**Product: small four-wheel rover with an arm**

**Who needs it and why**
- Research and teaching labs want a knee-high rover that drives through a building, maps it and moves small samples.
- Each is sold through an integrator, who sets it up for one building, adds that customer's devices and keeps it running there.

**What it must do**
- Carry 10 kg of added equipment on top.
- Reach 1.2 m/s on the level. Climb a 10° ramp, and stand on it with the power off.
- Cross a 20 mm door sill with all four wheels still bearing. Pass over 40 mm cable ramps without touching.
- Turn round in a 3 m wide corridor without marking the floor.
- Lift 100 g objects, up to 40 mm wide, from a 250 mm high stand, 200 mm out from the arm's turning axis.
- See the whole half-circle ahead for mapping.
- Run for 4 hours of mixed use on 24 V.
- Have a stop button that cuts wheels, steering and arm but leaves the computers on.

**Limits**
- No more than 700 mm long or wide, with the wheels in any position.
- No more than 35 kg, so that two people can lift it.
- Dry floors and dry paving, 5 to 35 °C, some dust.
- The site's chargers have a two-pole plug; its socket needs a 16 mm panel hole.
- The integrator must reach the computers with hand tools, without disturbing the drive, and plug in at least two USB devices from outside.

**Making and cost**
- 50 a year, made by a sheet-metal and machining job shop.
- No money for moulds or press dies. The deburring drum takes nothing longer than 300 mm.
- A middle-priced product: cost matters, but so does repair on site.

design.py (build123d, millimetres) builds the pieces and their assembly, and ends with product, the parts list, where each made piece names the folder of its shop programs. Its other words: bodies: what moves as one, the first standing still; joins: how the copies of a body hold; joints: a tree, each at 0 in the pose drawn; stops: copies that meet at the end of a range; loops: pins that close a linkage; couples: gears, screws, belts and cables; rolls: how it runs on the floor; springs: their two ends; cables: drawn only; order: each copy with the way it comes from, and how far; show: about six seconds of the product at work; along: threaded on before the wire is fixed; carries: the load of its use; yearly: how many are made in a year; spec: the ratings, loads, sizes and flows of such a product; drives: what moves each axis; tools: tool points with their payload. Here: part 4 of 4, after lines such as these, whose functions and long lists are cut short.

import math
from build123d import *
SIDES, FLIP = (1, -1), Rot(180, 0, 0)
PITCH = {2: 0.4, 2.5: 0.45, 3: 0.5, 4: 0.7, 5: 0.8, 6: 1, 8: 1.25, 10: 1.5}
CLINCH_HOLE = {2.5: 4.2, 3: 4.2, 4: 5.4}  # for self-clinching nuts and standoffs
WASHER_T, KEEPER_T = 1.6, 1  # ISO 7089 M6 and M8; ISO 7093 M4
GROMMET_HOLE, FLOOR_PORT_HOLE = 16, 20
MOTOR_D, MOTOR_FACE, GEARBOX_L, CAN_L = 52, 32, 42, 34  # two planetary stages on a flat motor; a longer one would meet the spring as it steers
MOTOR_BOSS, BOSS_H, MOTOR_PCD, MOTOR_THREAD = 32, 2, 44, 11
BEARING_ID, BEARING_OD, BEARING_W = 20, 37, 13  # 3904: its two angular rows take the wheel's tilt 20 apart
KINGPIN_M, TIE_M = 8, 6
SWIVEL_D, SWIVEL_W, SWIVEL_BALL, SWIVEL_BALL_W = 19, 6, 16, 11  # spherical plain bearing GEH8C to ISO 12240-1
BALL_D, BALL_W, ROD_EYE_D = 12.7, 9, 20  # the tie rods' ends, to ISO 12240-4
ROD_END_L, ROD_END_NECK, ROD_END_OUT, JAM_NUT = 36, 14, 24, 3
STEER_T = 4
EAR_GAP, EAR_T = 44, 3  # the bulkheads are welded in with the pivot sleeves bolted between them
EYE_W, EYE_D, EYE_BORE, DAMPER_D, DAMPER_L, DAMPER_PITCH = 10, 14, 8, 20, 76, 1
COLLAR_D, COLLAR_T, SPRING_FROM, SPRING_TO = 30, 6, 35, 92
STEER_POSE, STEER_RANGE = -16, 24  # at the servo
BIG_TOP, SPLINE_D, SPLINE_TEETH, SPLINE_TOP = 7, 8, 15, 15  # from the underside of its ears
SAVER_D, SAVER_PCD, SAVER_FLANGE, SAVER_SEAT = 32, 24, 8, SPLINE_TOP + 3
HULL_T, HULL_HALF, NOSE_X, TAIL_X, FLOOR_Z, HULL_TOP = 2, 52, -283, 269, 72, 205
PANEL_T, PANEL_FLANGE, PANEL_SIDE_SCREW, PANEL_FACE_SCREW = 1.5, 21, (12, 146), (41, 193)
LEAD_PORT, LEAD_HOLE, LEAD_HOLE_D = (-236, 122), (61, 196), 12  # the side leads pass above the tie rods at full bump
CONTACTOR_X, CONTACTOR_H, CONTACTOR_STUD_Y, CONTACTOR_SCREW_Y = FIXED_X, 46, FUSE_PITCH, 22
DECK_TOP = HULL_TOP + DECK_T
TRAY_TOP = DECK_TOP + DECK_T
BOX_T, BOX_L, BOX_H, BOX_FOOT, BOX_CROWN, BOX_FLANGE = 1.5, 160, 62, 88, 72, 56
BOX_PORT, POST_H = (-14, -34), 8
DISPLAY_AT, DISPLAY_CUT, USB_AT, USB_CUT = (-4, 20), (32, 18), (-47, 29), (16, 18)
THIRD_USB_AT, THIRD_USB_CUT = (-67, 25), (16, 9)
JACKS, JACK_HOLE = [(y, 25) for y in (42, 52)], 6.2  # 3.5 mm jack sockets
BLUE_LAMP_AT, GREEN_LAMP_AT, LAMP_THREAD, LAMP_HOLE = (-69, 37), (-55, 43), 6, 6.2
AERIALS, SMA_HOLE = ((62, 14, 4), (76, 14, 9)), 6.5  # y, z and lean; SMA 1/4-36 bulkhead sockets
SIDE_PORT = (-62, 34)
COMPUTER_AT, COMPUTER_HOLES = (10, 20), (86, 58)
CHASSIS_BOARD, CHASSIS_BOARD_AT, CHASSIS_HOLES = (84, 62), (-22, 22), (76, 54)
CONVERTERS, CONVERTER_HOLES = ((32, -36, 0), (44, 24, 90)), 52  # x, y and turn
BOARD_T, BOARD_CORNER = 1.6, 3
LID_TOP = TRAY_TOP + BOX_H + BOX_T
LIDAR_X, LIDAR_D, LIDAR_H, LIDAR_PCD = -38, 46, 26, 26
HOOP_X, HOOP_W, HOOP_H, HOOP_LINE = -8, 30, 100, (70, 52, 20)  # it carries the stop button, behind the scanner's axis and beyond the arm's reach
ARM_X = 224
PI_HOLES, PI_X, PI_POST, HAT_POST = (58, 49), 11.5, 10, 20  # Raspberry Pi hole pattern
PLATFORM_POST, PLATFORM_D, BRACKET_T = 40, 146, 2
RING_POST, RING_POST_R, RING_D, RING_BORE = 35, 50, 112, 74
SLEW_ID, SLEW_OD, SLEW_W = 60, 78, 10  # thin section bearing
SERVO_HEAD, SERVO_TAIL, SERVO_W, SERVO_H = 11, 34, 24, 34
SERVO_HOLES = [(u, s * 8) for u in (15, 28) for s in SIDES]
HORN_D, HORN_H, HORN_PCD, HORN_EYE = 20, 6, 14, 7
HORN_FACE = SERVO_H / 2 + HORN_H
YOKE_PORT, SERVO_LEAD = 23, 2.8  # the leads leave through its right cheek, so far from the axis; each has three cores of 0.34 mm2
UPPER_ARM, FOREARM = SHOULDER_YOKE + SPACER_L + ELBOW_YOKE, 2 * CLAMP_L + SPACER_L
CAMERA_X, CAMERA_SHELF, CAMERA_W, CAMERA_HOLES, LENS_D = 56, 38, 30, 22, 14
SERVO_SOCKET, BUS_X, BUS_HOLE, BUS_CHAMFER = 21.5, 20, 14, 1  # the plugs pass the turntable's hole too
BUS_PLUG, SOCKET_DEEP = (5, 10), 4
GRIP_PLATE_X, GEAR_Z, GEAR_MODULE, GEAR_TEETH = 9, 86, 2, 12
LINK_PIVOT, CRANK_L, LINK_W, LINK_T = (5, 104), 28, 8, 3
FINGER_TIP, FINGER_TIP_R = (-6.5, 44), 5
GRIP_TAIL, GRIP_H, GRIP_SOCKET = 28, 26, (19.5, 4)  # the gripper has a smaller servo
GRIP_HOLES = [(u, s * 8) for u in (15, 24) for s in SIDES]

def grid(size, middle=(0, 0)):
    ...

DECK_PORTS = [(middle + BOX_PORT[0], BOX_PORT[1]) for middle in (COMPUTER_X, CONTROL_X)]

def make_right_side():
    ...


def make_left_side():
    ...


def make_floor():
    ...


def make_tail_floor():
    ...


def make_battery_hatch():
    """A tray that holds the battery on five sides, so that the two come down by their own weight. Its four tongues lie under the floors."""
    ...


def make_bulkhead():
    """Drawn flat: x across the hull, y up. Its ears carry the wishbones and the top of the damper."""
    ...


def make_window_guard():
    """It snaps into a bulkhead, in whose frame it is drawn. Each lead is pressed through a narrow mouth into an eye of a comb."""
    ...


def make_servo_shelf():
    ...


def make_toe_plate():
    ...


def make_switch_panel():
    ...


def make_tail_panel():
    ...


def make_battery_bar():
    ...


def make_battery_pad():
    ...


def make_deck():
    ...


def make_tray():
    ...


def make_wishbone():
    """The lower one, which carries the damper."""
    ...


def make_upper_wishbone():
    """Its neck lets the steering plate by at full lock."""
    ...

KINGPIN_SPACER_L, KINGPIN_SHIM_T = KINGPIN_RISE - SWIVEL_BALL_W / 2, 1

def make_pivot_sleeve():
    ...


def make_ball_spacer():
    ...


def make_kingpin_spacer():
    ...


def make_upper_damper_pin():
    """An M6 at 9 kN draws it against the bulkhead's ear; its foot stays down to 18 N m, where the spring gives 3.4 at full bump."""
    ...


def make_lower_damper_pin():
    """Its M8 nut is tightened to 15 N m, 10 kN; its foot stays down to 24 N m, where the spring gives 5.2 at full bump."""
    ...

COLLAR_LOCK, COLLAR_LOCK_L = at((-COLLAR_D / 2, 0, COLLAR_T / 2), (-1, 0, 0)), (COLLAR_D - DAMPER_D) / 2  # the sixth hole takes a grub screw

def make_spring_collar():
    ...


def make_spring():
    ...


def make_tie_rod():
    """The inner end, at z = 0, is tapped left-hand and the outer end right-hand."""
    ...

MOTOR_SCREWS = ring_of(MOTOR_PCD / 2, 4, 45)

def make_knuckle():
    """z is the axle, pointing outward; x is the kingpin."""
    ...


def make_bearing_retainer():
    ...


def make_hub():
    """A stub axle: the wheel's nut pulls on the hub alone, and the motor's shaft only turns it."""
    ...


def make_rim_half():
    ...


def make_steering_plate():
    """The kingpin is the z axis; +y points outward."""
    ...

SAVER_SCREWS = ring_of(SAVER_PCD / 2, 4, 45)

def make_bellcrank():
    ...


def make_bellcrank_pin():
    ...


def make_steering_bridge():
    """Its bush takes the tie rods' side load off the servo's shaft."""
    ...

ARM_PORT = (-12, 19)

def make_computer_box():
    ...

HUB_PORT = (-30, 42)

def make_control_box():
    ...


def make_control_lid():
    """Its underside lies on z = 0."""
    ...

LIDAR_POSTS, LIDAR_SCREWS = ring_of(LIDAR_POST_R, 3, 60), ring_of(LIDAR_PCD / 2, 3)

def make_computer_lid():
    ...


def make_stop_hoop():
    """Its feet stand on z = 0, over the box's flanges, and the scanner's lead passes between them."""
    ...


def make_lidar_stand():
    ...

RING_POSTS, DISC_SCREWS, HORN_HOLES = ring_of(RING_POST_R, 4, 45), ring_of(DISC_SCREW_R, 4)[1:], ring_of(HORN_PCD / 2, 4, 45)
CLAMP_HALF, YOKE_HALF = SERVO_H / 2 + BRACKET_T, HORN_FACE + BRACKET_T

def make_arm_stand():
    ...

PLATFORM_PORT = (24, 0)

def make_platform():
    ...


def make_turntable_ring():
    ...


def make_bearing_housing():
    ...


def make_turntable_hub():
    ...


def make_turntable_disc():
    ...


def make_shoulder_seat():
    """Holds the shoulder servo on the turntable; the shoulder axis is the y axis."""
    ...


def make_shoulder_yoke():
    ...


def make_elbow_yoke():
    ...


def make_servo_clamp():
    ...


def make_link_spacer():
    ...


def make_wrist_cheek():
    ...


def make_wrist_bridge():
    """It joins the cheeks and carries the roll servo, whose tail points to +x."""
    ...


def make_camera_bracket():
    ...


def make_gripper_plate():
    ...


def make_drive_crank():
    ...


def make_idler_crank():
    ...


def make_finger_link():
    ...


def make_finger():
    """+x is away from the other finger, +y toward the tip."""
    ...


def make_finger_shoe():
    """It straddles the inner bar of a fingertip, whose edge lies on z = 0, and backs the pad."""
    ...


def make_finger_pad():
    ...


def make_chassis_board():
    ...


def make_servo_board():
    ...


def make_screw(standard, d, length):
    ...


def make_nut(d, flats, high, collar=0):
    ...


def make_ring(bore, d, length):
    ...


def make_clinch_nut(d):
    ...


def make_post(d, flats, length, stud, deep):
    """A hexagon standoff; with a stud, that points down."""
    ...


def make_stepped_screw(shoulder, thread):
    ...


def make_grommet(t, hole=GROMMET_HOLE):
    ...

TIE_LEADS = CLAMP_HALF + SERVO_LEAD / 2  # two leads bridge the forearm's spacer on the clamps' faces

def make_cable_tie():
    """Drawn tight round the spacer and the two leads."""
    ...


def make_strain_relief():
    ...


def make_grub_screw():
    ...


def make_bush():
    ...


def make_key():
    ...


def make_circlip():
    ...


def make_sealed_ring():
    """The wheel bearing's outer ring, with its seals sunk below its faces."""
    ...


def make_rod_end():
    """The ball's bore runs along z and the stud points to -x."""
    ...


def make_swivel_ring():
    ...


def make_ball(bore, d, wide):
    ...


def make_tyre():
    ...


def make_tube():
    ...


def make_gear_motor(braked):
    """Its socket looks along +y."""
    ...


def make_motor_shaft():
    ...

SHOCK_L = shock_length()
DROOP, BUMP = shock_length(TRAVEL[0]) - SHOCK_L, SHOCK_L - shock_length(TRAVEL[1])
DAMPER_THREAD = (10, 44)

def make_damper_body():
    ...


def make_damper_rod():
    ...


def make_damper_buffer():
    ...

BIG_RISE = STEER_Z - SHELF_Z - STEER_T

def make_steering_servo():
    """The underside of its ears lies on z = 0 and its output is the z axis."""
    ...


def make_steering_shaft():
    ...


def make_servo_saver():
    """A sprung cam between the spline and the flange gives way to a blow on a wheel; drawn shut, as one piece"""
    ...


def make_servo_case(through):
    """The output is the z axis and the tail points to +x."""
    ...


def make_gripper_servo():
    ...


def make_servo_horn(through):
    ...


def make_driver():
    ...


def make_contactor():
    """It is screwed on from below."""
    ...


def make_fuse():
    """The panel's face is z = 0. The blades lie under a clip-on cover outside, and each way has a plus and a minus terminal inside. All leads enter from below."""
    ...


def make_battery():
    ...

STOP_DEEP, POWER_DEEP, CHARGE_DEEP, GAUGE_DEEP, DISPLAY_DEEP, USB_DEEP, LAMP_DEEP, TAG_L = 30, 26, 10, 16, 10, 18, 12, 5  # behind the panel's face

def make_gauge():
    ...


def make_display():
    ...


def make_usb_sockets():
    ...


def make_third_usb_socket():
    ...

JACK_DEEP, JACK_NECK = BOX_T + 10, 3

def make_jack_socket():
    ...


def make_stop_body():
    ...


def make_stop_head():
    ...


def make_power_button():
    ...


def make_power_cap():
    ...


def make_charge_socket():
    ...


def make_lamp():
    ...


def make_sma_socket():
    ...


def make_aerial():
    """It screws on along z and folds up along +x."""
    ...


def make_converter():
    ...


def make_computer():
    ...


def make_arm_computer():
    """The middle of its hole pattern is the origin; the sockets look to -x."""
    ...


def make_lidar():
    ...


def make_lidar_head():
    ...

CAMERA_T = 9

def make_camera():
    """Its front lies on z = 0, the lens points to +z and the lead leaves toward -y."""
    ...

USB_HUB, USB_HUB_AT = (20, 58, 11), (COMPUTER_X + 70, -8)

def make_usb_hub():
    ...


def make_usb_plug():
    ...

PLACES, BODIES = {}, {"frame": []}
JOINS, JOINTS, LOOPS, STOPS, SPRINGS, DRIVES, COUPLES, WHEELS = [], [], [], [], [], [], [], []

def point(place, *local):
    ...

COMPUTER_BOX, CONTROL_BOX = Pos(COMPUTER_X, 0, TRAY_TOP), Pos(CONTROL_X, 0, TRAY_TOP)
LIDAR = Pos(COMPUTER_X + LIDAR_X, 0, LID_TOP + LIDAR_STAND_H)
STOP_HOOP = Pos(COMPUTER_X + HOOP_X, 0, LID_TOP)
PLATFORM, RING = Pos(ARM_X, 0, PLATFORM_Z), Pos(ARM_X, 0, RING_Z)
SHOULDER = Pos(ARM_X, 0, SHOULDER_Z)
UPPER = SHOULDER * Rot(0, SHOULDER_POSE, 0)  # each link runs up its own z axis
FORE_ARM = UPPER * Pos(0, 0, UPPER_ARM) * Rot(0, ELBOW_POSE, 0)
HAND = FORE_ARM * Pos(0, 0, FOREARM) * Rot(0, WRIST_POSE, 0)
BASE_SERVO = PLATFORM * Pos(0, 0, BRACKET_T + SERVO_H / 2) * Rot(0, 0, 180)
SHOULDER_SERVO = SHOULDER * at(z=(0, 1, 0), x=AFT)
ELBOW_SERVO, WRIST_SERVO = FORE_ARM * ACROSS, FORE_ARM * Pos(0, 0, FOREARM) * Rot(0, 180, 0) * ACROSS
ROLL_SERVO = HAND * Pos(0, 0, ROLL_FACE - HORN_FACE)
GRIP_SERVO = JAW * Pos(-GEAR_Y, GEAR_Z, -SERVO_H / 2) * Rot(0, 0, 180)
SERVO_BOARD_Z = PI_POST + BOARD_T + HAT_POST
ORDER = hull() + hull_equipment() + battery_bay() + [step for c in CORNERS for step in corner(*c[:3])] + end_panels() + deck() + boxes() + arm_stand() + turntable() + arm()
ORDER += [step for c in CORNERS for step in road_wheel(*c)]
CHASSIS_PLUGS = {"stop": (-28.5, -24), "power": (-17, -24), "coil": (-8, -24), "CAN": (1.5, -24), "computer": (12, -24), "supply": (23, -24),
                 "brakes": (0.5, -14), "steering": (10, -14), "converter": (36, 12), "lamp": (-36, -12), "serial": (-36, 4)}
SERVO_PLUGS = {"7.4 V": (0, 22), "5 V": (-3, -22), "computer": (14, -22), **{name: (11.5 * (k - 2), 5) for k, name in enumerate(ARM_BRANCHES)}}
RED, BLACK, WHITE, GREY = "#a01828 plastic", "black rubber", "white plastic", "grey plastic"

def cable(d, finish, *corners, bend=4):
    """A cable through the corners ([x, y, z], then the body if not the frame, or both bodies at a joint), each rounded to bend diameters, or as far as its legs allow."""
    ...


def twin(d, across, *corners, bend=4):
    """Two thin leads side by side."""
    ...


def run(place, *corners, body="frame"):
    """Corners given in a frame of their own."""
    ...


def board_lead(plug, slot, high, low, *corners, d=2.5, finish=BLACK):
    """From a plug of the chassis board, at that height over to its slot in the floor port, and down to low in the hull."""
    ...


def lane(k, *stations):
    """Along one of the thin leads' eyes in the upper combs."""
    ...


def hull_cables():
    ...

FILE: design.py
def box_cables():
    mid, half, board = POST_H + 11, BOX_L / 2, POST_H + BOARD_T
    (cx, cy, _), (fx, fy, _) = CONVERTERS
    left, right = COMPUTER_AT[0] - 50, COMPUTER_AT[0] + 50
    plug = lambda name: [a + b for a, b in zip(CHASSIS_BOARD_AT, CHASSIS_PLUGS[name])]
    hat = lambda name: [(ARM_X + PI_X + SERVO_PLUGS[name][0], SERVO_PLUGS[name][1], DECK_TOP + SERVO_BOARD_Z + z) for z in (26, BOARD_T)]
    first, second = (lambda *c: run(COMPUTER_BOX, *c)), (lambda *c: run(CONTROL_BOX, *c))
    (x, y), top = USB_HUB_AT, LID_TOP + USB_HUB[2] / 2
    over = HUB_PORT[1] + 3.6  # the stop button's lead shares the serial lead's grommet and lies above it
    return [
        board_lead("computer", (-1, -1), 52, 198, (-118, BOX_PORT[1] - 4, 198), *lane(0, -136, DECK_PORTS[0][0]), *first((*BOX_PORT, mid), (cx - 21, BOX_PORT[1], mid))),
        cable(2.5, BLACK, *first((cx + 21, cy, mid), (74, cy, mid), (74, 4, mid), (right, 4, mid))),
        cable(2, BLACK, *first((DISPLAY_DEEP - half, *DISPLAY_AT), (-62, *DISPLAY_AT), (-50, 6, mid), (left, 6, mid))),
        cable(3, BLACK, *first((USB_DEEP - half, *USB_AT), (-50, *USB_AT), (-35, -24, mid), (-35, -2, mid))),
        cable(3, BLACK, *first((USB_DEEP - half, *THIRD_USB_AT), (-44, *THIRD_USB_AT), (-31, -24, 14), (-31, -2, 14))),
        *[cable(1.5, BLACK, *first((JACK_DEEP - half, v, z), (-60, v, z), (-48, v - 12, mid + 4), (left, v - 12, mid + 4))) for v, z in JACKS],
        *twin(1.2, (0, 1, 0), *first((LAMP_DEEP - half, *BLUE_LAMP_AT), (-44, *BLUE_LAMP_AT), (-26, -12, 37), (-26, -12, board))),
        *[cable(1.2, GREY, *first((BOX_T + 8 - half, v, z), (-65, v, z + 5 * k), (-56, 38 - 6 * k, mid), (left, 38 - 6 * k, mid))) for k, (v, z, _) in enumerate(AERIALS)],
        cable(4, WHITE, *first((right - 6, -2, mid), (right - 6, -10, mid), (right - 6, -24, SIDE_PORT[1]), (right - 6, *SIDE_PORT), (half + 6, *SIDE_PORT)),
              (-52, -66, 245), (-30, -106, 241), (4, -62, 294), (4, -4, 347), (-62, 12, 293), (-56, 100, 292), (x, 100, top), (x, y + USB_HUB[1] / 2 + 30, top), bend=12),
        *twin(1.4, (0, 1, 0), *run(LIDAR, (LIDAR_D / 2, 0, 8), (36, 0, 8), (46, 0, -4)), (-104, 0, 306), (-68, -12, 296), (-64, y - 18, top), (x + USB_HUB[0] / 2, y - 18, top), bend=12),
        cable(3, BLACK, (x, y - USB_HUB[1] / 2, top), (x, -52, top), (-68, -54, top), (-58, -34, 256), *second((-98, *HUB_PORT), (plug("serial")[0], *HUB_PORT), (*plug("serial"), HUB_PORT[1] - 10), (*plug("serial"), board))),
        *twin(1.2, (0, 1, 0), *second((LAMP_DEEP - half, *GREEN_LAMP_AT), (-52, *GREEN_LAMP_AT), (*plug("lamp"), 30), (*plug("lamp"), board))),
        cable(2.5, BLACK, *second((*plug("stop"), board), (*plug("stop"), over), (plug("stop")[0], HUB_PORT[0], over), (-94, HUB_PORT[0], over)),
              (-48, -58, TRAY_TOP + over), (-48, -58, top), (-116, -58, top), *run(STOP_HOOP, (18, -44, 9.5), (0, 0, 52), (0, 0, HOOP_H + PANEL_T - STOP_DEEP - TAG_L))),
        cable(2.5, BLACK, *second((*plug("converter"), board), (*plug("converter"), 36), (22, 60, 36), (fx, 60, mid), (fx, fy + 21, mid))),
        cable(5, BLACK, *second((cx + 21, cy + 10, mid - 2), (62, cy + 10, mid - 2), (71, ARM_PORT[0] - 2, mid - 2), (half + 20, ARM_PORT[0] - 2, mid - 2)), (172, 22, 267), *hat("7.4 V")),
        cable(2.5, BLACK, *second((fx, fy - 21, mid + 2), (fx, ARM_PORT[0] + 2, mid + 2), (half + 10, ARM_PORT[0] + 2, mid + 2)), (152, -22, 267), *hat("5 V")),
        cable(2, BLACK, *hat("computer")[1:], (250, -22, 256), (250, -38, 256), (250, -38, 223), (250, -27, 223)),
    ]


def arm_cables():
    """Each branch has a lead of its own. Four lie side by side through the turntable, with a loop under it, and three go on through the upper arm's spacer.
    Elbow and wrist fold shut on both faces, so from the elbow yoke on the leads run beside the arm, outside the cheeks and over the joints' axes: the servos' on the right, the camera's on the left."""
    side, deep, tail, beside = SERVO_SOCKET, SERVO_W / 2 - SOCKET_DEEP, SERVO_TAIL + 5, YOKE_HALF + 6
    socket = lambda place, s, body, out=20, across=0: run(place, (side, s * out, across), (side, s * deep, across), body=body)
    lead = lambda *corners: cable(SERVO_LEAD, BLACK, *corners, bend=3.2)
    shoulder, elbow, wrist, hand = [SERVO_LEAD * (k - 1.5) for k in range(4)]

    def from_board(name, x, y, rise):
        u, v = ARM_X + PI_X + SERVO_PLUGS[name][0], SERVO_PLUGS[name][1]
        return [(u, v, DECK_TOP + SERVO_BOARD_Z + BOARD_T), (u, v, 256), *run(PLATFORM, (x, y, -16), (x, y, rise))]

    def through_turntable(name, y):
        loop = [*from_board(name, PLATFORM_PORT[0], y, 10.5), *run(PLATFORM, (46, y, 10.5))]
        return loop + run(RING, (46, y, -9.5), (BUS_X, y, -9.5), body="turntable") + run(SHOULDER, (BUS_X, y, -13.8), (tail, y, -13.8), body="turntable")

    def to_forearm(name, y, x, v, out):
        """x, v: its place in the spacer's bore; out: how far out it crosses the elbow."""
        loop, port = run(SHOULDER, (tail, y, 16), (-17, y + 8, 15), body="turntable"), UPPER_ARM - YOKE_PORT - v
        upper = run(UPPER, (-24, y + 8, 27), (0, y - wrist, 30), (x, v, port), (x, out, port), body="upper arm")
        return through_turntable(name, y) + loop + upper + [(*point(UPPER, 0, out, UPPER_ARM), "upper arm", "forearm")]

    def under_tie(x, out):
        return run(FORE_ARM, (3 * x, out, side), (x, TIE_LEADS, FOREARM / 2 - 7), (x, TIE_LEADS, FOREARM / 2 + 5), body="forearm")

    face_socket = lambda place, out: run(place, (side, 0, out), (side, 0, SERVO_H / 2 - SOCKET_DEEP), body="forearm")
    outlet = CAMERA_SHELF - BRACKET_T - CAMERA_T / 2
    return [
        lead(*from_board("base", PLATFORM_PORT[0] - 3.2, 0, 19), *run(PLATFORM, (14, -26, 19)), *socket(BASE_SERVO, 1, "frame", 26)),
        lead(*through_turntable("shoulder", shoulder), *run(SHOULDER, (tail, shoulder, 18.5), body="turntable"), *socket(SHOULDER_SERVO, -1, "turntable", 18.5, -3)),
        lead(*to_forearm("elbow", elbow, 0.8, -2, 35), *face_socket(ELBOW_SERVO, 35)),
        lead(*to_forearm("wrist", wrist, -1.6, 0, 38), *under_tie(-SERVO_LEAD / 2, 38), *face_socket(WRIST_SERVO, 35)),
        lead(*to_forearm("hand", hand, 0.8, 2, 41), *under_tie(SERVO_LEAD / 2, 41), *run(FORE_ARM, (8, 50, FOREARM - side), body="forearm"),
             (*point(FORE_ARM, 2, 35, FOREARM + 2), "forearm", "wrist"), *socket(ROLL_SERVO, 1, "wrist", 32)),
        # The gripper's lead hangs in a loop: it is 118 long between the sockets, and needs 89 at the end of the wrist's roll.
        cable(SERVO_LEAD, BLACK, *socket(ROLL_SERVO, -1, "wrist", 30)[::-1], *run(HAND, (50, -26, 48), (44, -26, 72), body="wrist"),
              *run(GRIP_SERVO, *[(GRIP_SOCKET[0], y, GRIP_SOCKET[1]) for y in (32, deep)], body="gripper")),
        cable(3.2, BLACK, *run(HAND, (CAMERA_X, SOCKET_DEEP - CAMERA_W / 2, outlet), (CAMERA_X, -beside, outlet), (CAMERA_X - 2, -beside, 2), (20, -beside, -14), body="wrist"),
              *run(FORE_ARM, (14, -beside, 76), (0, -beside, 30), body="forearm"), (243, -32, 456, "upper arm"),
              (248, -34, 408, "upper arm"), (286, -36, 340), (302, -20, 290), (282, -42, 226), (160, -42, 226), (160, 1, 226), (ARM_X + PI_X - 46, 1, 226), bend=16),
    ]


# Rails
#   24 V battery, 20 Ah, with its own 40 A fuse and protection board. Plus -> contactor's first stud -> the fuse box's live feed; minus -> its minus bar (6 mm2).
#   24 V switched, 22 A at rated load and 40 A for seconds: contactor's second stud -> the fuse box's switched feed (6 mm2).
#   Each way of the fuse box has a plus and a minus terminal, and each load its own two cores:
#     switched, 20 A -> front driver (red and black leads along the left side, 2.5 mm2), 20 A -> rear driver (2.5 mm2); each takes 9 A rated, 16 A peak;
#     switched, 7.5 A -> steering servo (5.1 A at stall, 0.75 mm2), 7.5 A -> 7.4 V converter (4.6 A at most, 0.75 mm2);
#     live, 5 A -> charging socket (0.5 mm2), 5 A -> chassis board (2 A, 0.75 mm2) -> power button -> the board's 5 V and 3.3 V, and the 12 V and 5 V converters.
#   12 V, 3 A: converter -> computer.   5 V, 5 A: converter -> servo board -> arm computer.
#   7.4 V, 15 A: converter -> (1.5 mm2, XT30) servo board -> five branches, each with its own 3 A fuse, plug and lead.
#   Each converter's and the contactor's lead has two cores; the power button's has three, and brings minus to its lamp and the gauge.
# Loads and inputs
#   Wheel motors (4.5 A rated, 8 A peak each) and their encoders: one lead each from a 12 A channel of a driver, plugged in at the motor. They slow the rover electrically.
#   Rear brakes (5 W each, spring-applied, 0.2 N m x 49 = 9.8 N m a wheel): stop button -> chassis board -> the rear driver's brake supply -> its brake outputs -> the motors' leads.
#   Steering servo: pulses and their ground from the chassis board. CAN: chassis board -> front driver -> (grey lead, right side) rear driver.
#   Stop button: normally closed, ahead of the contactor's coil and the brakes. It cuts the wheels, the steering and the arm, and the brakes close, as they do with the power off.
#   Arm servos, with their own position sensors, at stall: base 2 A; shoulder, elbow and wrist 2.9 A each; wrist roll 2 A and, chained on from it, gripper 0.7 A; 13.4 A in all.
#   Camera: USB to the arm computer, which talks to the computer by radio. Lidar and chassis board: serial to the hub, and its white lead to the computer.
#   Display, USB and jack sockets, blue lamp, aerials and fan: the computer's own headers. Green lamp: chassis board.
# The hull's leads are unplugged in the boxes before the deck is lifted, so each has a plug that fits its own socket of the chassis board only:
#   stop button Micro-Fit, contactor Mini-Fit, brakes Molex SL; supply VH, power button XH 3, converters XH 2; lamp PH 2, steering PH 3, CAN PH 4, serial PH 5.
# Each lead ends in a keyed plug, or in ferrules or a lug at the drivers, fuse box and contactor, and is drawn as one round cable without them
CABLES = hull_cables() + box_cables() + arm_cables()


def copies(piece, shape):
    return [place * shape for place in PLACES[piece]]


if __name__ == "__main__":
    assembly = Compound(children=[
        *copies("Left side", make_left_side()),  # Left side
        *copies("Right side", make_right_side()),  # Right side
        *copies("Floor", make_floor()),  # Floor
        *copies("Tail floor", make_tail_floor()),  # Tail floor
        *copies("Battery hatch", make_battery_hatch()),  # Battery hatch
        *copies("Bulkhead", make_bulkhead()),  # Bulkhead
        *copies("Servo shelf", make_servo_shelf()),  # Servo shelf
        *copies("Toe plate", make_toe_plate()),  # Toe plate
        *copies("Window guard", make_window_guard()),  # Window guard
        *copies("Switch panel", make_switch_panel()),  # Switch panel
        *copies("Tail panel", make_tail_panel()),  # Tail panel
        *copies("Battery bar", make_battery_bar()),  # Battery bar
        *copies("Battery pad", make_battery_pad()),  # Battery pad
        *copies("Deck", make_deck()),  # Deck
        *copies("Tray", make_tray()),  # Tray
        *copies("Wishbone", make_wishbone()),  # Wishbone
        *copies("Upper wishbone", make_upper_wishbone()),  # Upper wishbone
        *copies("Pivot sleeve", make_pivot_sleeve()),  # Pivot sleeve
        *copies("Ball spacer", make_ball_spacer()),  # Ball spacer
        *copies("Kingpin spacer", make_kingpin_spacer()),  # Kingpin spacer
        *copies("Bearing retainer", make_bearing_retainer()),  # Bearing retainer
        *copies("Upper damper pin", make_upper_damper_pin()),  # Upper damper pin
        *copies("Lower damper pin", make_lower_damper_pin()),  # Lower damper pin
        *copies("Spring collar", make_spring_collar()),  # Spring collar
        *copies("Spring", make_spring()),  # Spring
        *copies("Tie rod", make_tie_rod()),  # Tie rod
        *copies("Knuckle", make_knuckle()),  # Knuckle
        *copies("Hub", make_hub()),  # Hub
        *copies("Rim half", make_rim_half()),  # Rim half
        *copies("Steering plate", make_steering_plate()),  # Steering plate
        *copies("Bellcrank", make_bellcrank()),  # Bellcrank
        *copies("Bellcrank pin", make_bellcrank_pin()),  # Bellcrank pin
        *copies("Steering bridge", make_steering_bridge()),  # Steering bridge
        *copies("Computer box", make_computer_box()),  # Computer box
        *copies("Control box", make_control_box()),  # Control box
        *copies("Computer lid", make_computer_lid()),  # Computer lid
        *copies("Control lid", make_control_lid()),  # Control lid
        *copies("Lidar stand", make_lidar_stand()),  # Lidar stand
        *copies("Stop hoop", make_stop_hoop()),  # Stop hoop
        *copies("Chassis board", make_chassis_board()),  # Chassis board
        *copies("Servo board", make_servo_board()),  # Servo board
        *copies("Arm stand", make_arm_stand()),  # Arm stand
        *copies("Platform", make_platform()),  # Platform
        *copies("Turntable ring", make_turntable_ring()),  # Turntable ring
        *copies("Bearing housing", make_bearing_housing()),  # Bearing housing
        *copies("Turntable hub", make_turntable_hub()),  # Turntable hub
        *copies("Turntable disc", make_turntable_disc()),  # Turntable disc
        *copies("Shoulder seat", make_shoulder_seat()),  # Shoulder seat
        *copies("Shoulder yoke", make_shoulder_yoke()),  # Shoulder yoke
        *copies("Elbow yoke", make_elbow_yoke()),  # Elbow yoke
        *copies("Servo clamp", make_servo_clamp()),  # Servo clamp
        *copies("Link spacer", make_link_spacer()),  # Link spacer
        *copies("Wrist cheek", make_wrist_cheek()),  # Wrist cheek
        *copies("Wrist bridge", make_wrist_bridge()),  # Wrist bridge
        *copies("Camera bracket", make_camera_bracket()),  # Camera bracket
        *copies("Gripper plate", make_gripper_plate()),  # Gripper plate
        *copies("Drive crank", make_drive_crank()),  # Drive crank
        *copies("Idler crank", make_idler_crank()),  # Idler crank
        *copies("Finger link", make_finger_link()),  # Finger link
        *copies("Finger", make_finger()),  # Finger
        *copies("Finger shoe", make_finger_shoe()),  # Finger shoe
        *copies("Finger pad", make_finger_pad()),  # Finger pad
        *copies("Lock nut M3", make_nut(3, 5.5, 2.4, 1.6)),  # Lock nut M3
        *copies("Lock nut M5", make_nut(5, 8, 4.7, 1.5)),  # Lock nut M5
        *copies("Lock nut M6", make_nut(6, 10, 5.2, 1.8)),  # Lock nut M6
        *copies("Lock nut M8", make_nut(8, 13, 6.8, 2.4)),  # Lock nut M8
        *copies("Lock nut M10", make_nut(10, 16, 8.4, 3)),  # Lock nut M10
        *copies("Jam nut M6", make_nut(TIE_M, 10, JAM_NUT)),  # Jam nut M6
        *copies("Jam nut M6 left-hand", make_nut(TIE_M, 10, JAM_NUT)),  # Jam nut M6 left-hand
        *copies("Panel nut M16", make_nut(16, 18, 3)),  # Panel nut M16
        *copies("Lamp nut", make_nut(LAMP_THREAD, 8, 2)),  # Lamp nut
        *copies("Aerial nut", make_nut(6.35, 8, 2)),  # Aerial nut
        *copies("Large washer M4", make_ring(4.3, 12, KEEPER_T)),  # Large washer M4
        *copies("Washer M6", make_ring(6.4, 12, WASHER_T)),  # Washer M6
        *copies("Washer M8", make_ring(8.4, 16, WASHER_T)),  # Washer M8
        *copies("Washer M10", make_ring(10.5, 20, 2)),  # Washer M10
        *copies("Pin spacer", make_ring(4.2, 7, HORN_H - BRACKET_T)),  # Pin spacer
        *copies("Clinch nut M3", make_clinch_nut(3)),  # Clinch nut M3
        *copies("Clinch nut M4", make_clinch_nut(4)),  # Clinch nut M4
        *copies("Clinch post M3", make_ring(3, CLINCH_HOLE[3], POST_H)),  # Clinch post M3
        *copies("Clinch post M2.5", make_ring(2.5, CLINCH_HOLE[2.5], PI_POST)),  # Clinch post M2.5
        *copies("Board post", make_post(2.5, 5, HAT_POST, 6, 7)),  # Board post
        *copies("Platform post", make_post(4, 7, PLATFORM_POST, 8, 10)),  # Platform post
        *copies("Ring post", make_post(4, 7, RING_POST, 0, 10)),  # Ring post
        *copies("Kingpin shim", make_ring(8.1, 14, KINGPIN_SHIM_T)),  # Kingpin shim
        *copies("Rod end M6", make_rod_end()),  # Rod end M6
        *copies("Rod end ball M6", make_ball(TIE_M, BALL_D, BALL_W)),  # Rod end ball M6
        *copies("Rod end M6 left-hand", make_rod_end()),  # Rod end M6 left-hand
        *copies("Rod end ball M6 left-hand", make_ball(TIE_M, BALL_D, BALL_W)),  # Rod end ball M6 left-hand
        *copies("Kingpin bearing", make_swivel_ring()),  # Kingpin bearing
        *copies("Kingpin bearing ball", make_ball(KINGPIN_M, SWIVEL_BALL, SWIVEL_BALL_W)),  # Kingpin bearing ball
        *copies("Finger pin", make_stepped_screw(LINK_T + 0.2, LINK_T)),  # Finger pin
        *copies("Pivot pin", make_stepped_screw(HORN_H - BRACKET_T + LINK_T + 0.2, 7)),  # Pivot pin
        *copies("Hull grommet", make_grommet(HULL_T)),  # Hull grommet
        *copies("Ear grommet", make_grommet(EAR_T, LEAD_HOLE_D)),  # Ear grommet
        *copies("Shelf grommet", make_grommet(STEER_T)),  # Shelf grommet
        *copies("Yoke grommet", make_grommet(BRACKET_T, LEAD_HOLE_D)),  # Yoke grommet
        *copies("Floor grommet", make_grommet(BOX_T, FLOOR_PORT_HOLE)),  # Floor grommet
        *copies("Box grommet", make_grommet(BOX_T)),  # Box grommet
        *copies("Bush", make_bush()),  # Bush
        *copies("Key", make_key()),  # Key
        *copies("Circlip", make_circlip()),  # Circlip
        *copies("Bearing outer ring", make_sealed_ring()),  # Bearing outer ring
        *copies("Bearing inner ring", make_ring(BEARING_ID, 25.8, BEARING_W)),  # Bearing inner ring
        *copies("Slew outer ring", make_ring(72, SLEW_OD, SLEW_W)),  # Slew outer ring
        *copies("Slew inner ring", make_ring(SLEW_ID, 71.8, SLEW_W)),  # Slew inner ring
        *copies("Single servo", make_servo_case(False)),  # Single servo
        *copies("Single servo horn", make_servo_horn(False)),  # Single servo horn
        *copies("Gripper servo", make_gripper_servo()),  # Gripper servo
        *copies("Gripper servo horn", make_servo_horn(False)),  # Gripper servo horn
        *copies("Double servo", make_servo_case(True)),  # Double servo
        *copies("Double servo horn", make_servo_horn(True)),  # Double servo horn
        *copies("Motor driver", make_driver()),  # Motor driver
        *copies("Battery gauge", make_gauge()),  # Battery gauge
        *copies("Stop button", make_stop_body()),  # Stop button
        *copies("Stop button head", make_stop_head()),  # Stop button head
        *copies("Power button cap", make_power_cap()),  # Power button cap
        *copies("Charging socket", make_charge_socket()),  # Charging socket
        *copies("Blue lamp", make_lamp()),  # Blue lamp
        *copies("Green lamp", make_lamp()),  # Green lamp
        *copies("Aerial socket", make_sma_socket()),  # Aerial socket
        *copies("Converter 12 V", make_converter()),  # Converter 12 V
        *copies("Converter 7.4 V", make_converter()),  # Converter 7.4 V
        *copies("Converter 5 V", make_converter()),  # Converter 5 V
        *copies("Grub screw", make_grub_screw()),  # Grub screw
        *copies("Strain relief", make_strain_relief()),  # Strain relief
        *copies("Cable tie", make_cable_tie()),  # Cable tie
        *copies("Tyre", make_tyre()),  # Tyre
        *copies("Tube", make_tube()),  # Tube
        *copies("Gear motor", make_gear_motor(False)),  # Gear motor
        *copies("Motor shaft", make_motor_shaft()),  # Motor shaft
        *copies("Braked gear motor", make_gear_motor(True)),  # Braked gear motor
        *copies("Braked motor shaft", make_motor_shaft()),  # Braked motor shaft
        *copies("Damper body", make_damper_body()),  # Damper body
        *copies("Damper rod", make_damper_rod()),  # Damper rod
        *copies("Damper buffer", make_damper_buffer()),  # Damper buffer
        *copies("Steering servo", make_steering_servo()),  # Steering servo
        *copies("Steering servo shaft", make_steering_shaft()),  # Steering servo shaft
        *copies("Servo saver", make_servo_saver()),  # Servo saver
        *copies("Contactor", make_contactor()),  # Contactor
        *copies("Fuse", make_fuse()),  # Fuse
        *copies("Battery", make_battery()),  # Battery
        *copies("Display", make_display()),  # Display
        *copies("USB sockets", make_usb_sockets()),  # USB sockets
        *copies("Third USB socket", make_third_usb_socket()),  # Third USB socket
        *copies("Jack socket", make_jack_socket()),  # Jack socket
        *copies("Power button", make_power_button()),  # Power button
        *copies("Aerial", make_aerial()),  # Aerial
        *copies("Computer", make_computer()),  # Computer
        *copies("Arm computer", make_arm_computer()),  # Arm computer
        *copies("Lidar", make_lidar()),  # Lidar
        *copies("Lidar head", make_lidar_head()),  # Lidar head
        *copies("Camera", make_camera()),  # Camera
        *copies("USB hub", make_usb_hub()),  # USB hub
        *copies("USB plug", make_usb_plug()),  # USB plug
        *copies("Screw M2x5", make_screw("ISO7045", 2, 5)),  # Screw M2x5
        *copies("Screw M2x6", make_screw("ISO7045", 2, 6)),  # Screw M2x6
        *copies("Screw M2x8", make_screw("ISO7045", 2, 8)),  # Screw M2x8
        *copies("Screw M2x10", make_screw("ISO7045", 2, 10)),  # Screw M2x10
        *copies("Screw M2.5x6", make_screw("ISO7045", 2.5, 6)),  # Screw M2.5x6
        *copies("Screw M2.5x8", make_screw("ISO7045", 2.5, 8)),  # Screw M2.5x8
        *copies("Screw M3x5", make_screw("ISO7380", 3, 5)),  # Screw M3x5
        *copies("Screw M3x6", make_screw("ISO7380", 3, 6)),  # Screw M3x6
        *copies("Black screw M3x6", make_screw("ISO7380", 3, 6)),  # Black screw M3x6
        *copies("Screw M3x8", make_screw("ISO7380", 3, 8)),  # Screw M3x8
        *copies("Screw M3x10", make_screw("ISO7380", 3, 10)),  # Screw M3x10
        *copies("Screw M4x8", make_screw("ISO7380", 4, 8)),  # Screw M4x8
        *copies("Screw M4x10", make_screw("ISO7380", 4, 10)),  # Screw M4x10
        *copies("Screw M4x12", make_screw("ISO7380", 4, 12)),  # Screw M4x12
        *copies("Screw M4x20", make_screw("ISO7380", 4, 20)),  # Screw M4x20
        *copies("Screw M4x30", make_screw("ISO7380", 4, 30)),  # Screw M4x30
        *copies("Screw M5x12", make_screw("ISO7380", 5, 12)),  # Screw M5x12
        *copies("Bolt M6x25", make_screw("ISO4762", 6, 25)),  # Bolt M6x25
        *copies("Bolt M6x60", make_screw("ISO4762", 6, 60)),  # Bolt M6x60
        *copies("Bolt M8x25", make_screw("ISO4762", 8, 25)),  # Bolt M8x25
        *copies("Bolt M8x30", make_screw("ISO4762", 8, 30)),  # Bolt M8x30
        *copies("Tapping screw", make_screw("TAPPING", 2.2, 9.5)),  # Tapping screw
    ])

SHEET_ALU, BAR_ALU, STAINLESS = "aluminium 5052-H32", "aluminium 6061-T6", "stainless steel 304"
BLACK_PAINT, BLACK_ALU, BLUE_ALU, BLACK_PLASTIC = "#17171a paint", "#1a1a1c anodised aluminium", "#0a8fc8 anodised aluminium", "black plastic"

MADE = {
    "Left side": ("steel DC01", BLACK_PAINT),
    "Right side": ("steel DC01", BLACK_PAINT),
    "Floor": ("steel DC01", BLACK_PAINT),
    "Battery hatch": ("steel DC01", BLACK_PAINT),
    "Bulkhead": ("mild steel S235", BLACK_PAINT),
    "Servo shelf": ("mild steel S235", BLACK_PAINT),
    "Toe plate": ("mild steel S235", BLACK_PAINT),
    "Switch panel": ("steel DC01", BLACK_PAINT),
    "Tail panel": ("steel DC01", BLACK_PAINT),
    "Battery bar": ("steel DC01", "zinc steel"),
    "Battery pad": ("foam", "black foam"),
    "Deck": (SHEET_ALU, BLACK_ALU),
    "Tray": (SHEET_ALU, "aluminium"),
    "Wishbone": (BAR_ALU, BLACK_ALU),
    "Pivot sleeve": (STAINLESS, "stainless steel"),
    "Ball spacer": (STAINLESS, "stainless steel"),
    "Kingpin spacer": (STAINLESS, "stainless steel"),
    "Bearing retainer": ("mild steel S235", "zinc steel"),
    "Upper damper pin": ("steel C45", "zinc steel"),
    "Lower damper pin": ("steel C45", "zinc steel"),
    "Spring collar": (BAR_ALU, "aluminium"),
    "Spring": ("spring steel", BLACK_PAINT),
    "Tie rod": (BAR_ALU, "aluminium"),
    "Knuckle": (BAR_ALU, "aluminium"),
    "Hub": ("steel C45", "zinc steel"),
    "Rim half": ("structural steel S355", "#c4c4c8 paint"),
    "Steering plate": ("mild steel S235", "zinc steel"),
    "Bellcrank": ("mild steel S235", "zinc steel"),
    "Computer box": (SHEET_ALU, "#26282c paint"),
    "Control box": (SHEET_ALU, "#26282c paint"),
    "Computer lid": (SHEET_ALU, "#9a9898 paint"),
    "Control lid": (SHEET_ALU, "#9a9898 paint"),
    "Lidar stand": ("PA12", BLACK_PLASTIC),
    "Stop hoop": ("steel DC01", "#e0a020 paint"),
    "Chassis board": ("FR4", "green plastic"),
    "Servo board": ("FR4", "#20308c plastic"),
    "Arm stand": (SHEET_ALU, "#5c5660 paint"),
    "Platform": (SHEET_ALU, "aluminium"),
    "Turntable ring": (SHEET_ALU, BLUE_ALU),
    "Bearing housing": (BAR_ALU, BLUE_ALU),
    "Turntable hub": (BAR_ALU, BLUE_ALU),
    "Turntable disc": (SHEET_ALU, BLUE_ALU),
    "Shoulder seat": (SHEET_ALU, BLUE_ALU),
    "Shoulder yoke": (SHEET_ALU, BLUE_ALU),
    "Elbow yoke": (SHEET_ALU, BLUE_ALU),
    "Servo clamp": (SHEET_ALU, BLUE_ALU),
    "Link spacer": (BAR_ALU, BLACK_ALU),
    "Wrist cheek": (SHEET_ALU, BLUE_ALU),
    "Wrist bridge": (SHEET_ALU, BLUE_ALU),
    "Camera bracket": (SHEET_ALU, BLACK_ALU),
    "Gripper plate": (SHEET_ALU, BLACK_ALU),
    "Drive crank": (BAR_ALU, BLACK_ALU),
    "Idler crank": (BAR_ALU, BLACK_ALU),
    "Finger link": (BAR_ALU, BLACK_ALU),
    "Finger": (BAR_ALU, BLACK_ALU),
    "Finger shoe": ("PA12", BLACK_PLASTIC),
    "Finger pad": ("rubber NBR", "black rubber"),
    "Tail floor": ("steel DC01", BLACK_PAINT),
    "Upper wishbone": (BAR_ALU, BLACK_ALU),
    "Bellcrank pin": (STAINLESS, "stainless steel"),
    "Steering bridge": ("mild steel S235", "zinc steel"),
    "Window guard": ("PA12", BLACK_PLASTIC),
}
SCREWS = {
    "Screw M2x5": "ISO7045 M2x5", "Screw M2x6": "ISO7045 M2x6", "Screw M2x8": "ISO7045 M2x8", "Screw M2x10": "ISO7045 M2x10",
    "Screw M2.5x6": "ISO7045 M2.5x6", "Screw M2.5x8": "ISO7045 M2.5x8", "Screw M3x5": "ISO7380 M3x5", "Screw M3x6": "ISO7380 M3x6", "Black screw M3x6": "ISO7380 M3x6",
    "Screw M3x8": "ISO7380 M3x8", "Screw M3x10": "ISO7380 M3x10", "Screw M4x8": "ISO7380 M4x8", "Screw M4x10": "ISO7380 M4x10",
    "Screw M4x12": "ISO7380 M4x12", "Screw M4x20": "ISO7380 M4x20", "Screw M4x30": "ISO7380 M4x30", "Screw M5x12": "ISO7380 M5x12",
    "Bolt M6x25": "ISO4762 M6x25", "Bolt M6x60": "ISO4762 M6x60",
    "Bolt M8x25": "ISO4762 M8x25", "Bolt M8x30": "ISO4762 M8x30", "Tapping screw": "TAPPING 2.2x9.5",
}


def thread(d, start, end, male=False, pitch=None):
    return {"male": male, "d": d, "pitch": pitch or PITCH[d], "from": list(start), "to": list(end)}


def axial(d, z0, z1, male=False, pitch=None):
    return [thread(d, (0, 0, z0), (0, 0, z1), male, pitch)]


def tapped(d, points, z0, z1):
    return [thread(d, (*p, z0), (*p, z1)) for p in points]


def left_hand(threads):
    return [{**t, "hand": "left"} for t in threads]


def bought(name, material, finish, grams, threads=None, **more):
    return {"bought": name, "material": material, "finish": finish, "grams": grams, **({"threads": threads} if threads else {}), **more}


def post(name, d, length, stud, deep, grams):
    return bought(name, "brass", "brass", grams, axial(d, length, length - deep) + (axial(d, 0, -stud, True) if stud else axial(d, 0, deep)))


TYRE = "pneumatic tyre 3.00-4 with inner tube, block tread, 260 x 85, 150 kg, run at 1 bar, 2.5 at most"
MOTOR = "flat brushless motor 24 V 90 W, 0.17 N m at 4900 rpm, with encoder and 49:1 planetary gearbox 52 mm, 100 rpm, 7 N m rated, 12 N m peak, keyed shaft 12 x 23"
BRAKED = MOTOR + ", spring-applied brake 0.2 N m, 24 V 5 W"
DAMPER = f"oil damper {SHOCK_L + DROOP:.0f} mm between eyes when extended, 19 mm stroke, M20 x 1 body, with rubber buffer"
ROD_END, LEFT_ROD_END = "rod end SA6T/K, M6 male, lined", "rod end SAL6T/K, M6 male, left-hand, lined"
ROD_END_THREAD = [thread(TIE_M, (-ROD_END_L, 0, 0), (-ROD_END_NECK, 0, 0), True)]
SWIVEL = "spherical plain bearing GEH8C, 8 x 19 x 11, lined, 21 deg"
WHEEL_BEARING = "double row angular contact ball bearing 3904-2RS, 20 x 37 x 13, 7 kN static"
BIG_SERVO = "PWM servo 65 x 30 x 48, 24 V, 15 N m stall, 270 deg"
SINGLE = "serial bus servo 45 x 24 x 34, one horn, 7.4 V, 1.7 N m stall, 240 deg"
DOUBLE = "serial bus servo 45 x 24 x 34, two horns, three sockets, 7.4 V, 2.5 N m stall, 240 deg"
SMALL = "serial bus servo 39 x 24 x 26, one horn, 7.4 V, 0.6 N m stall, 240 deg"
SLEW = "thin section bearing 60 x 78 x 10, radial, 11.4 kN"
STOP = "emergency stop button 16 mm, 28 mm head, twist release, 1 NC, 5 A"
POWER = "latching push switch 16 mm with white lamp, 24 V 3 A"
SCANNER = "lidar, single plane, 12 m, 10 Hz, 5 V 1 W, with its motor"
USB = "USB hub with serial adapter and lead"
CASE_THREADS = [t for s in SIDES for t in tapped(2, SERVO_HOLES, s * SERVO_H / 2, s * (SERVO_H / 2 - 5))]
HORN_THREADS = [tapped(2, HORN_HOLES, s * HORN_FACE, s * (HORN_FACE - 3.6)) for s in SIDES]
MOTOR_THREADS = tapped(4, MOTOR_SCREWS, MOTOR_FACE, MOTOR_FACE - MOTOR_THREAD)

BOUGHT = {
    **{piece: {"bought": name, "finish": "blackened steel" if piece.startswith("Black") else "zinc steel"} for piece, name in SCREWS.items()},
    "Lock nut M3": {"bought": "ISO10511 M3"},
    "Lock nut M5": {"bought": "ISO7040 M5"},
    "Lock nut M6": {"bought": "ISO7040 M6"},
    "Lock nut M8": {"bought": "ISO7040 M8"},
    "Lock nut M10": {"bought": "ISO7040 M10"},
    "Jam nut M6": {"bought": "ISO4035 M6"},
    "Jam nut M6 left-hand": bought("thin nut M6, left-hand, to ISO 4035", "zinc steel", "zinc steel", 1.4, left_hand(axial(TIE_M, 0, JAM_NUT))),
    "Large washer M4": bought("large or penny washer ISO7093 M4, 12 x 1, zinc steel", "mild steel", "zinc steel", 0.77),
    "Washer M6": {"bought": "ISO7089 M6"},
    "Washer M8": {"bought": "ISO7089 M8"},
    "Washer M10": {"bought": "ISO7089 M10"},
    "Clinch nut M3": {"bought": "CLINCH M3"},
    "Clinch nut M4": {"bought": "CLINCH M4"},
    "Clinch post M3": {"bought": "STANDOFF M3x8"},
    "Clinch post M2.5": {"bought": "STANDOFF M2.5x10"},
    "Bearing outer ring": bought(WHEEL_BEARING, "bearing steel", "ground steel", 36),
    "Bearing inner ring": bought(WHEEL_BEARING, "bearing steel", "ground steel", 19),
    "Slew outer ring": bought(SLEW, "bearing steel", "ground steel", 49),
    "Slew inner ring": bought(SLEW, "bearing steel", "ground steel", 55),
    "Panel nut M16": bought("panel nut M16 x 1", "nickel brass", "nickel", 2.5, axial(16, 0, 3, pitch=1)),
    "Lamp nut": bought("panel nut M6 x 0.5", "nickel brass", "nickel", 0.5, axial(6, 0, 2, pitch=0.5)),
    "Aerial nut": bought("SMA panel nut 1/4-36", "brass", "brass", 0.4, axial(6.35, 0, 2, pitch=0.706)),
    "Pin spacer": bought("round spacer M4 x 4, bore 4.2, outside 7, nylon", "pa6", BLACK_PLASTIC, 0.1),
    "Board post": post("brass pillar M2.5 x 20 with 6 mm stud", 2.5, HAT_POST, 6, 7, 3.6),
    "Platform post": post("brass pillar M4 x 40 with 8 mm stud", 4, PLATFORM_POST, 8, 10, 14),
    "Ring post": post("brass pillar M4 x 35, tapped at both ends", 4, RING_POST, 0, 10, 11),
    "Kingpin shim": bought("shim ring DIN 988 8 x 14 x 1", "spring steel", "steel", 0.8),
    "Grub screw": bought("grub screw M3 x 5 with nylon tip", STAINLESS, "stainless steel", 0.3, axial(3, 0, -COLLAR_LOCK_L, True)),
    "Finger pin": bought("shoulder screw 4 x 3.2, M3, low head", STAINLESS, "stainless steel", 1, axial(3, 0, -LINK_T, True)),
    "Pivot pin": bought("shoulder screw 4 x 7.2, M3, low head", STAINLESS, "stainless steel", 1.6, axial(3, 0, -7, True)),
    "Hull grommet": bought("open rubber grommet, groove 16 x 2, bore 12", "rubber", "black rubber", 1.4, flexible=True),
    "Ear grommet": bought("open rubber grommet, groove 12 x 3, bore 8", "rubber", "black rubber", 1, flexible=True),
    "Shelf grommet": bought("open rubber grommet, groove 16 x 4, bore 12", "rubber", "black rubber", 1.7, flexible=True),
    "Yoke grommet": bought("open rubber grommet, groove 12 x 2, bore 8", "rubber", "black rubber", 0.95, flexible=True),
    "Cable tie": bought("cable tie 2.5 x 160, nylon, 80 N", "pa66", BLACK_PLASTIC, 0.45, flexible=True),
    "Strain relief": bought("strain relief bushing, hole 10 x 9, round cord 5", "pa6", BLACK_PLASTIC, 0.95),
    "Floor grommet": bought("open rubber grommet, groove 20 x 1.5, bore 16", "rubber", "black rubber", 1.8, flexible=True),
    "Box grommet": bought("open rubber grommet, groove 16 x 1.5, bore 12", "rubber", "black rubber", 1.4, flexible=True),
    "Bush": bought("flanged plain bush 10 x 12 x 7, flange 18, plastic", "filled pa6 with solid lubricant", "dark grey plastic", 0.56),
    "Key": bought("feather key 4 x 4 x 18, DIN 6885 A", "steel C45", "steel", 2.15),
    "Circlip": bought("external circlip DIN 471 20 x 1.2, groove 19 x 1.3", "spring steel", "blackened spring steel", 1.3, flexible=True),
    "Rod end M6": bought(ROD_END, "zinc steel", "zinc steel", 13.6, ROD_END_THREAD),
    "Rod end ball M6": bought(ROD_END, "bearing steel", "chrome", 5.4),
    "Rod end M6 left-hand": bought(LEFT_ROD_END, "zinc steel", "zinc steel", 13.6, left_hand(ROD_END_THREAD)),
    "Rod end ball M6 left-hand": bought(LEFT_ROD_END, "bearing steel", "chrome", 5.4),
    "Kingpin bearing": bought(SWIVEL, "bearing steel", "ground steel", 4.5),
    "Kingpin bearing ball": bought(SWIVEL, "bearing steel", "chrome", 10),
    "Tyre": bought(TYRE, "rubber", "black rubber", 900),
    "Tube": bought(TYRE, "butyl rubber", "black rubber", 180, flexible=True),
    "Gear motor": bought(MOTOR, "steel and aluminium", "blackened steel", 880, MOTOR_THREADS),
    "Motor shaft": bought(MOTOR, "alloy steel 42CrMo4", "steel", 32),
    "Braked gear motor": bought(BRAKED, "steel and aluminium", "blackened steel", 1020, MOTOR_THREADS),
    "Braked motor shaft": bought(BRAKED, "alloy steel 42CrMo4", "steel", 32),
    "Damper body": bought(DAMPER, "aluminium", "chrome", 45, axial(DAMPER_D, *DAMPER_THREAD, True, DAMPER_PITCH)),
    "Damper rod": bought(DAMPER, "steel", "chrome", 40),
    "Damper buffer": bought(DAMPER, "rubber", "black rubber", 3),
    "Steering servo": bought(BIG_SERVO, "aluminium", BLACK_PLASTIC, 175),
    "Steering servo shaft": bought(BIG_SERVO, "steel", "steel", 6, axial(4, SPLINE_TOP, SPLINE_TOP - 9)),
    "Servo saver": bought("servo saver for an 8 mm 15-tooth spline, gives way at 15 N m", "steel", "blackened steel", 105, tapped(4, SAVER_SCREWS, BIG_RISE, BIG_RISE - SAVER_FLANGE + 0.5)),
    "Single servo": bought(SINGLE, "pa6", BLACK_PLASTIC, 49, CASE_THREADS),
    "Single servo horn": bought(SINGLE, "aluminium", "blackened steel", 4, HORN_THREADS[0]),
    "Gripper servo": bought(SMALL, "pa6", BLACK_PLASTIC, 30, tapped(2, GRIP_HOLES, SERVO_H / 2, SERVO_H / 2 - 5)),
    "Gripper servo horn": bought(SMALL, "aluminium", "blackened steel", 4, HORN_THREADS[0]),
    "Double servo": bought(DOUBLE, "pa6", BLACK_PLASTIC, 54, CASE_THREADS),
    "Double servo horn": bought(DOUBLE, "aluminium", "blackened steel", 8, HORN_THREADS[0] + HORN_THREADS[1]),
    "Motor driver": bought("dual brushless motor driver 24 V, 2 x 12 A, CAN, encoder inputs, brake outputs with their own supply", "aluminium", BLACK_ALU, 190),
    "Contactor": bought("DC contactor 50 A, coil 24 V 3 W", "pbt", BLACK_PLASTIC, 180, tapped(4, [(0, s * CONTACTOR_SCREW_Y) for s in SIDES], 0, 9)),
    "Fuse": bought("panel fuse box with cover, six ways on two feeds, minus bar, 32 V, with blade fuses 20 A, 20 A, 7.5 A, 7.5 A, 5 A and 5 A", "pbt", BLACK_PLASTIC, 130),
    "Battery": bought("lithium-ion battery pack 24 V 20 Ah, with 40 A fuse, protection board and thermistor", "lithium cells in pvc", "blue plastic", 3000),
    "Battery gauge": bought("snap-in battery gauge 24 V, 48 x 29", "abs", "grey plastic", 18),
    "Stop button": bought(STOP, "pa6", "#e0a020 plastic", 14, axial(16, 0, -10, True, 1)),
    "Stop button head": bought(STOP, "pa6", "red plastic", 6),
    "Power button": bought(POWER, STAINLESS, "stainless steel", 14, axial(16, 0, -15, True, 1)),
    "Power button cap": bought(POWER, "pc", "white plastic", 1),
    "Charging socket": bought("two-pole charging socket 16 mm, 7 A", "zinc", "nickel", 9, axial(16, 0, -CHARGE_DEEP, True, 1)),
    "Display": bought("snap-in status display 1.3 inch, 5 V", "abs", "#f2b8cc plastic", 8),
    "USB sockets": bought("snap-in double USB A socket with lead", "abs", BLACK_PLASTIC, 12),
    "Third USB socket": bought("snap-in USB A socket with lead", "abs", BLACK_PLASTIC, 7),
    "Jack socket": bought("3.5 mm headphone socket on a lead, neck M6 x 0.5", "brass and pa6", "nickel", 1.2, axial(6, -BOX_T, JACK_NECK, True, 0.5)),
    "Blue lamp": bought("pilot lamp 6 mm, blue LED, 12 V", "brass", "#5878ff plastic", 2, axial(6, 0, -10, True, 0.5)),
    "Green lamp": bought("pilot lamp 6 mm, green LED, 5 V", "brass", "#20d040 plastic", 2, axial(6, 0, -10, True, 0.5)),
    "Aerial socket": bought("SMA bulkhead socket with pigtail", "brass", "brass", 4, axial(6.35, -BOX_T, 8, True, 0.706)),
    "Aerial": bought("folding rod aerial 2.4 GHz, SMA", "abs", BLACK_PLASTIC, 9, axial(6.35, 3, 9, pitch=0.706)),
    "Converter 12 V": bought("DC-DC converter 24 V to 12 V, 3 A", "aluminium", "aluminium", 45),
    "Converter 7.4 V": bought("DC-DC converter 24 V to 7.4 V, 15 A", "aluminium", "aluminium", 55),
    "Converter 5 V": bought("DC-DC converter 24 V to 5 V, 5 A", "aluminium", "aluminium", 45),
    "Computer": bought("embedded computer with radio, heat sink and fan, 12 V 15 W", "FR4 and aluminium", BLACK_ALU, 180),
    "Arm computer": bought("single-board computer 85 x 56, 5 V 5 W", "FR4", "aluminium", 50),
    "Lidar": bought(SCANNER, "abs", BLACK_PLASTIC, 38, tapped(2.5, LIDAR_SCREWS, 0, 6.5)),
    "Lidar head": bought(SCANNER, "pc", BLACK_PLASTIC, 10),
    "Camera": bought("USB camera module 30 x 30, M12 lens, 5 V 1 W", "abs", BLACK_PLASTIC, 14, tapped(2, grid((CAMERA_HOLES, CAMERA_HOLES)), 0, -5)),
    "USB hub": bought(USB, "abs", "#66666c plastic", 18),
    "USB plug": bought(USB, "pvc", "white plastic", 5),
}

PLANNED_THREADS = {"Spring collar": axial(DAMPER_D, 0, COLLAR_T, pitch=DAMPER_PITCH)}
FINGERTIPS = GEAR_Z + CRANK_L + FINGER_TIP[1]

product = {
    "name": "Four-wheel rover with servo arm",
    "yearly": 50,
    "pieces": {
        **{piece: {"folder": piece.lower().replace(" ", "_"), "material": material, "finish": finish, **({"threads": PLANNED_THREADS[piece]} if piece in PLANNED_THREADS else {})} for piece, (material, finish) in MADE.items()},
        **BOUGHT,
    },
    "bodies": BODIES,
    "joins": JOINS,
    "joints": JOINTS,
    "loops": LOOPS,
    "stops": STOPS,
    "springs": SPRINGS,
    "couples": COUPLES,
    "drives": DRIVES,
    "tools": [{"on": "Gripper plate-1", "at": point(HAND, GRIP_PLATE_X + HORN_H - LINK_T / 2, 0, FINGERTIPS), "payload_kg": 0.1}],
    "rolls": {"along": [-1, 0, 0], "wheels": WHEELS},
    "carries": [{"on": ["Control lid-1"], "newtons": 100}],
    "cables": CABLES,
    "order": ORDER,
    "show": [
        {"move": {"steering": STEER_RANGE - STEER_POSE, "lidar": 450}, "seconds": 0.6},
        {"move": {"steering": -STEER_POSE, "lidar": 750}, "seconds": 0.4},
        {"move": {"roll": 220, "front left suspension": 9, "front right suspension": 9, "lidar": 1100}, "seconds": 0.5},
        {"move": {"roll": 560, "front left suspension": 0, "front right suspension": 0, "rear left suspension": 9, "rear right suspension": 9, "lidar": 1450}, "seconds": 0.5},
        {"move": {"roll": 700, "rear left suspension": 0, "rear right suspension": 0, "shoulder": -10, "elbow": 60, "wrist": 90, "lidar": 1900}, "seconds": 0.6},
        {"move": {"shoulder": 55, "elbow": 130, "wrist": 140, "wrist roll": 90, "lidar": 2500}, "seconds": 0.8},
        {"move": {"gripper": 60, "lidar": 2800}, "seconds": 0.4},
        {"move": {"base": 80, "shoulder": 5, "elbow": 125, "wrist": 165, "wrist roll": 0, "lidar": 3450}, "seconds": 0.9},
        {"move": {"base": 0, "shoulder": -45, "elbow": 15, "wrist": 20, "lidar": 4100}, "seconds": 0.9},
        {"move": {"gripper": 0, "lidar": 4400}, "seconds": 0.4},
    ],
    "spec": {
        "size": [615, None, 530],
        "volts": 24,
        "run_hours": 4,
        "grams": 30000,
        "loads": [{"joint": "rear left wheel", "newton_metres": 12}, {"joint": "steering", "newton_metres": 15}, {"joint": "shoulder", "newton_metres": 2.5}],  # the drives' peaks
    },
}
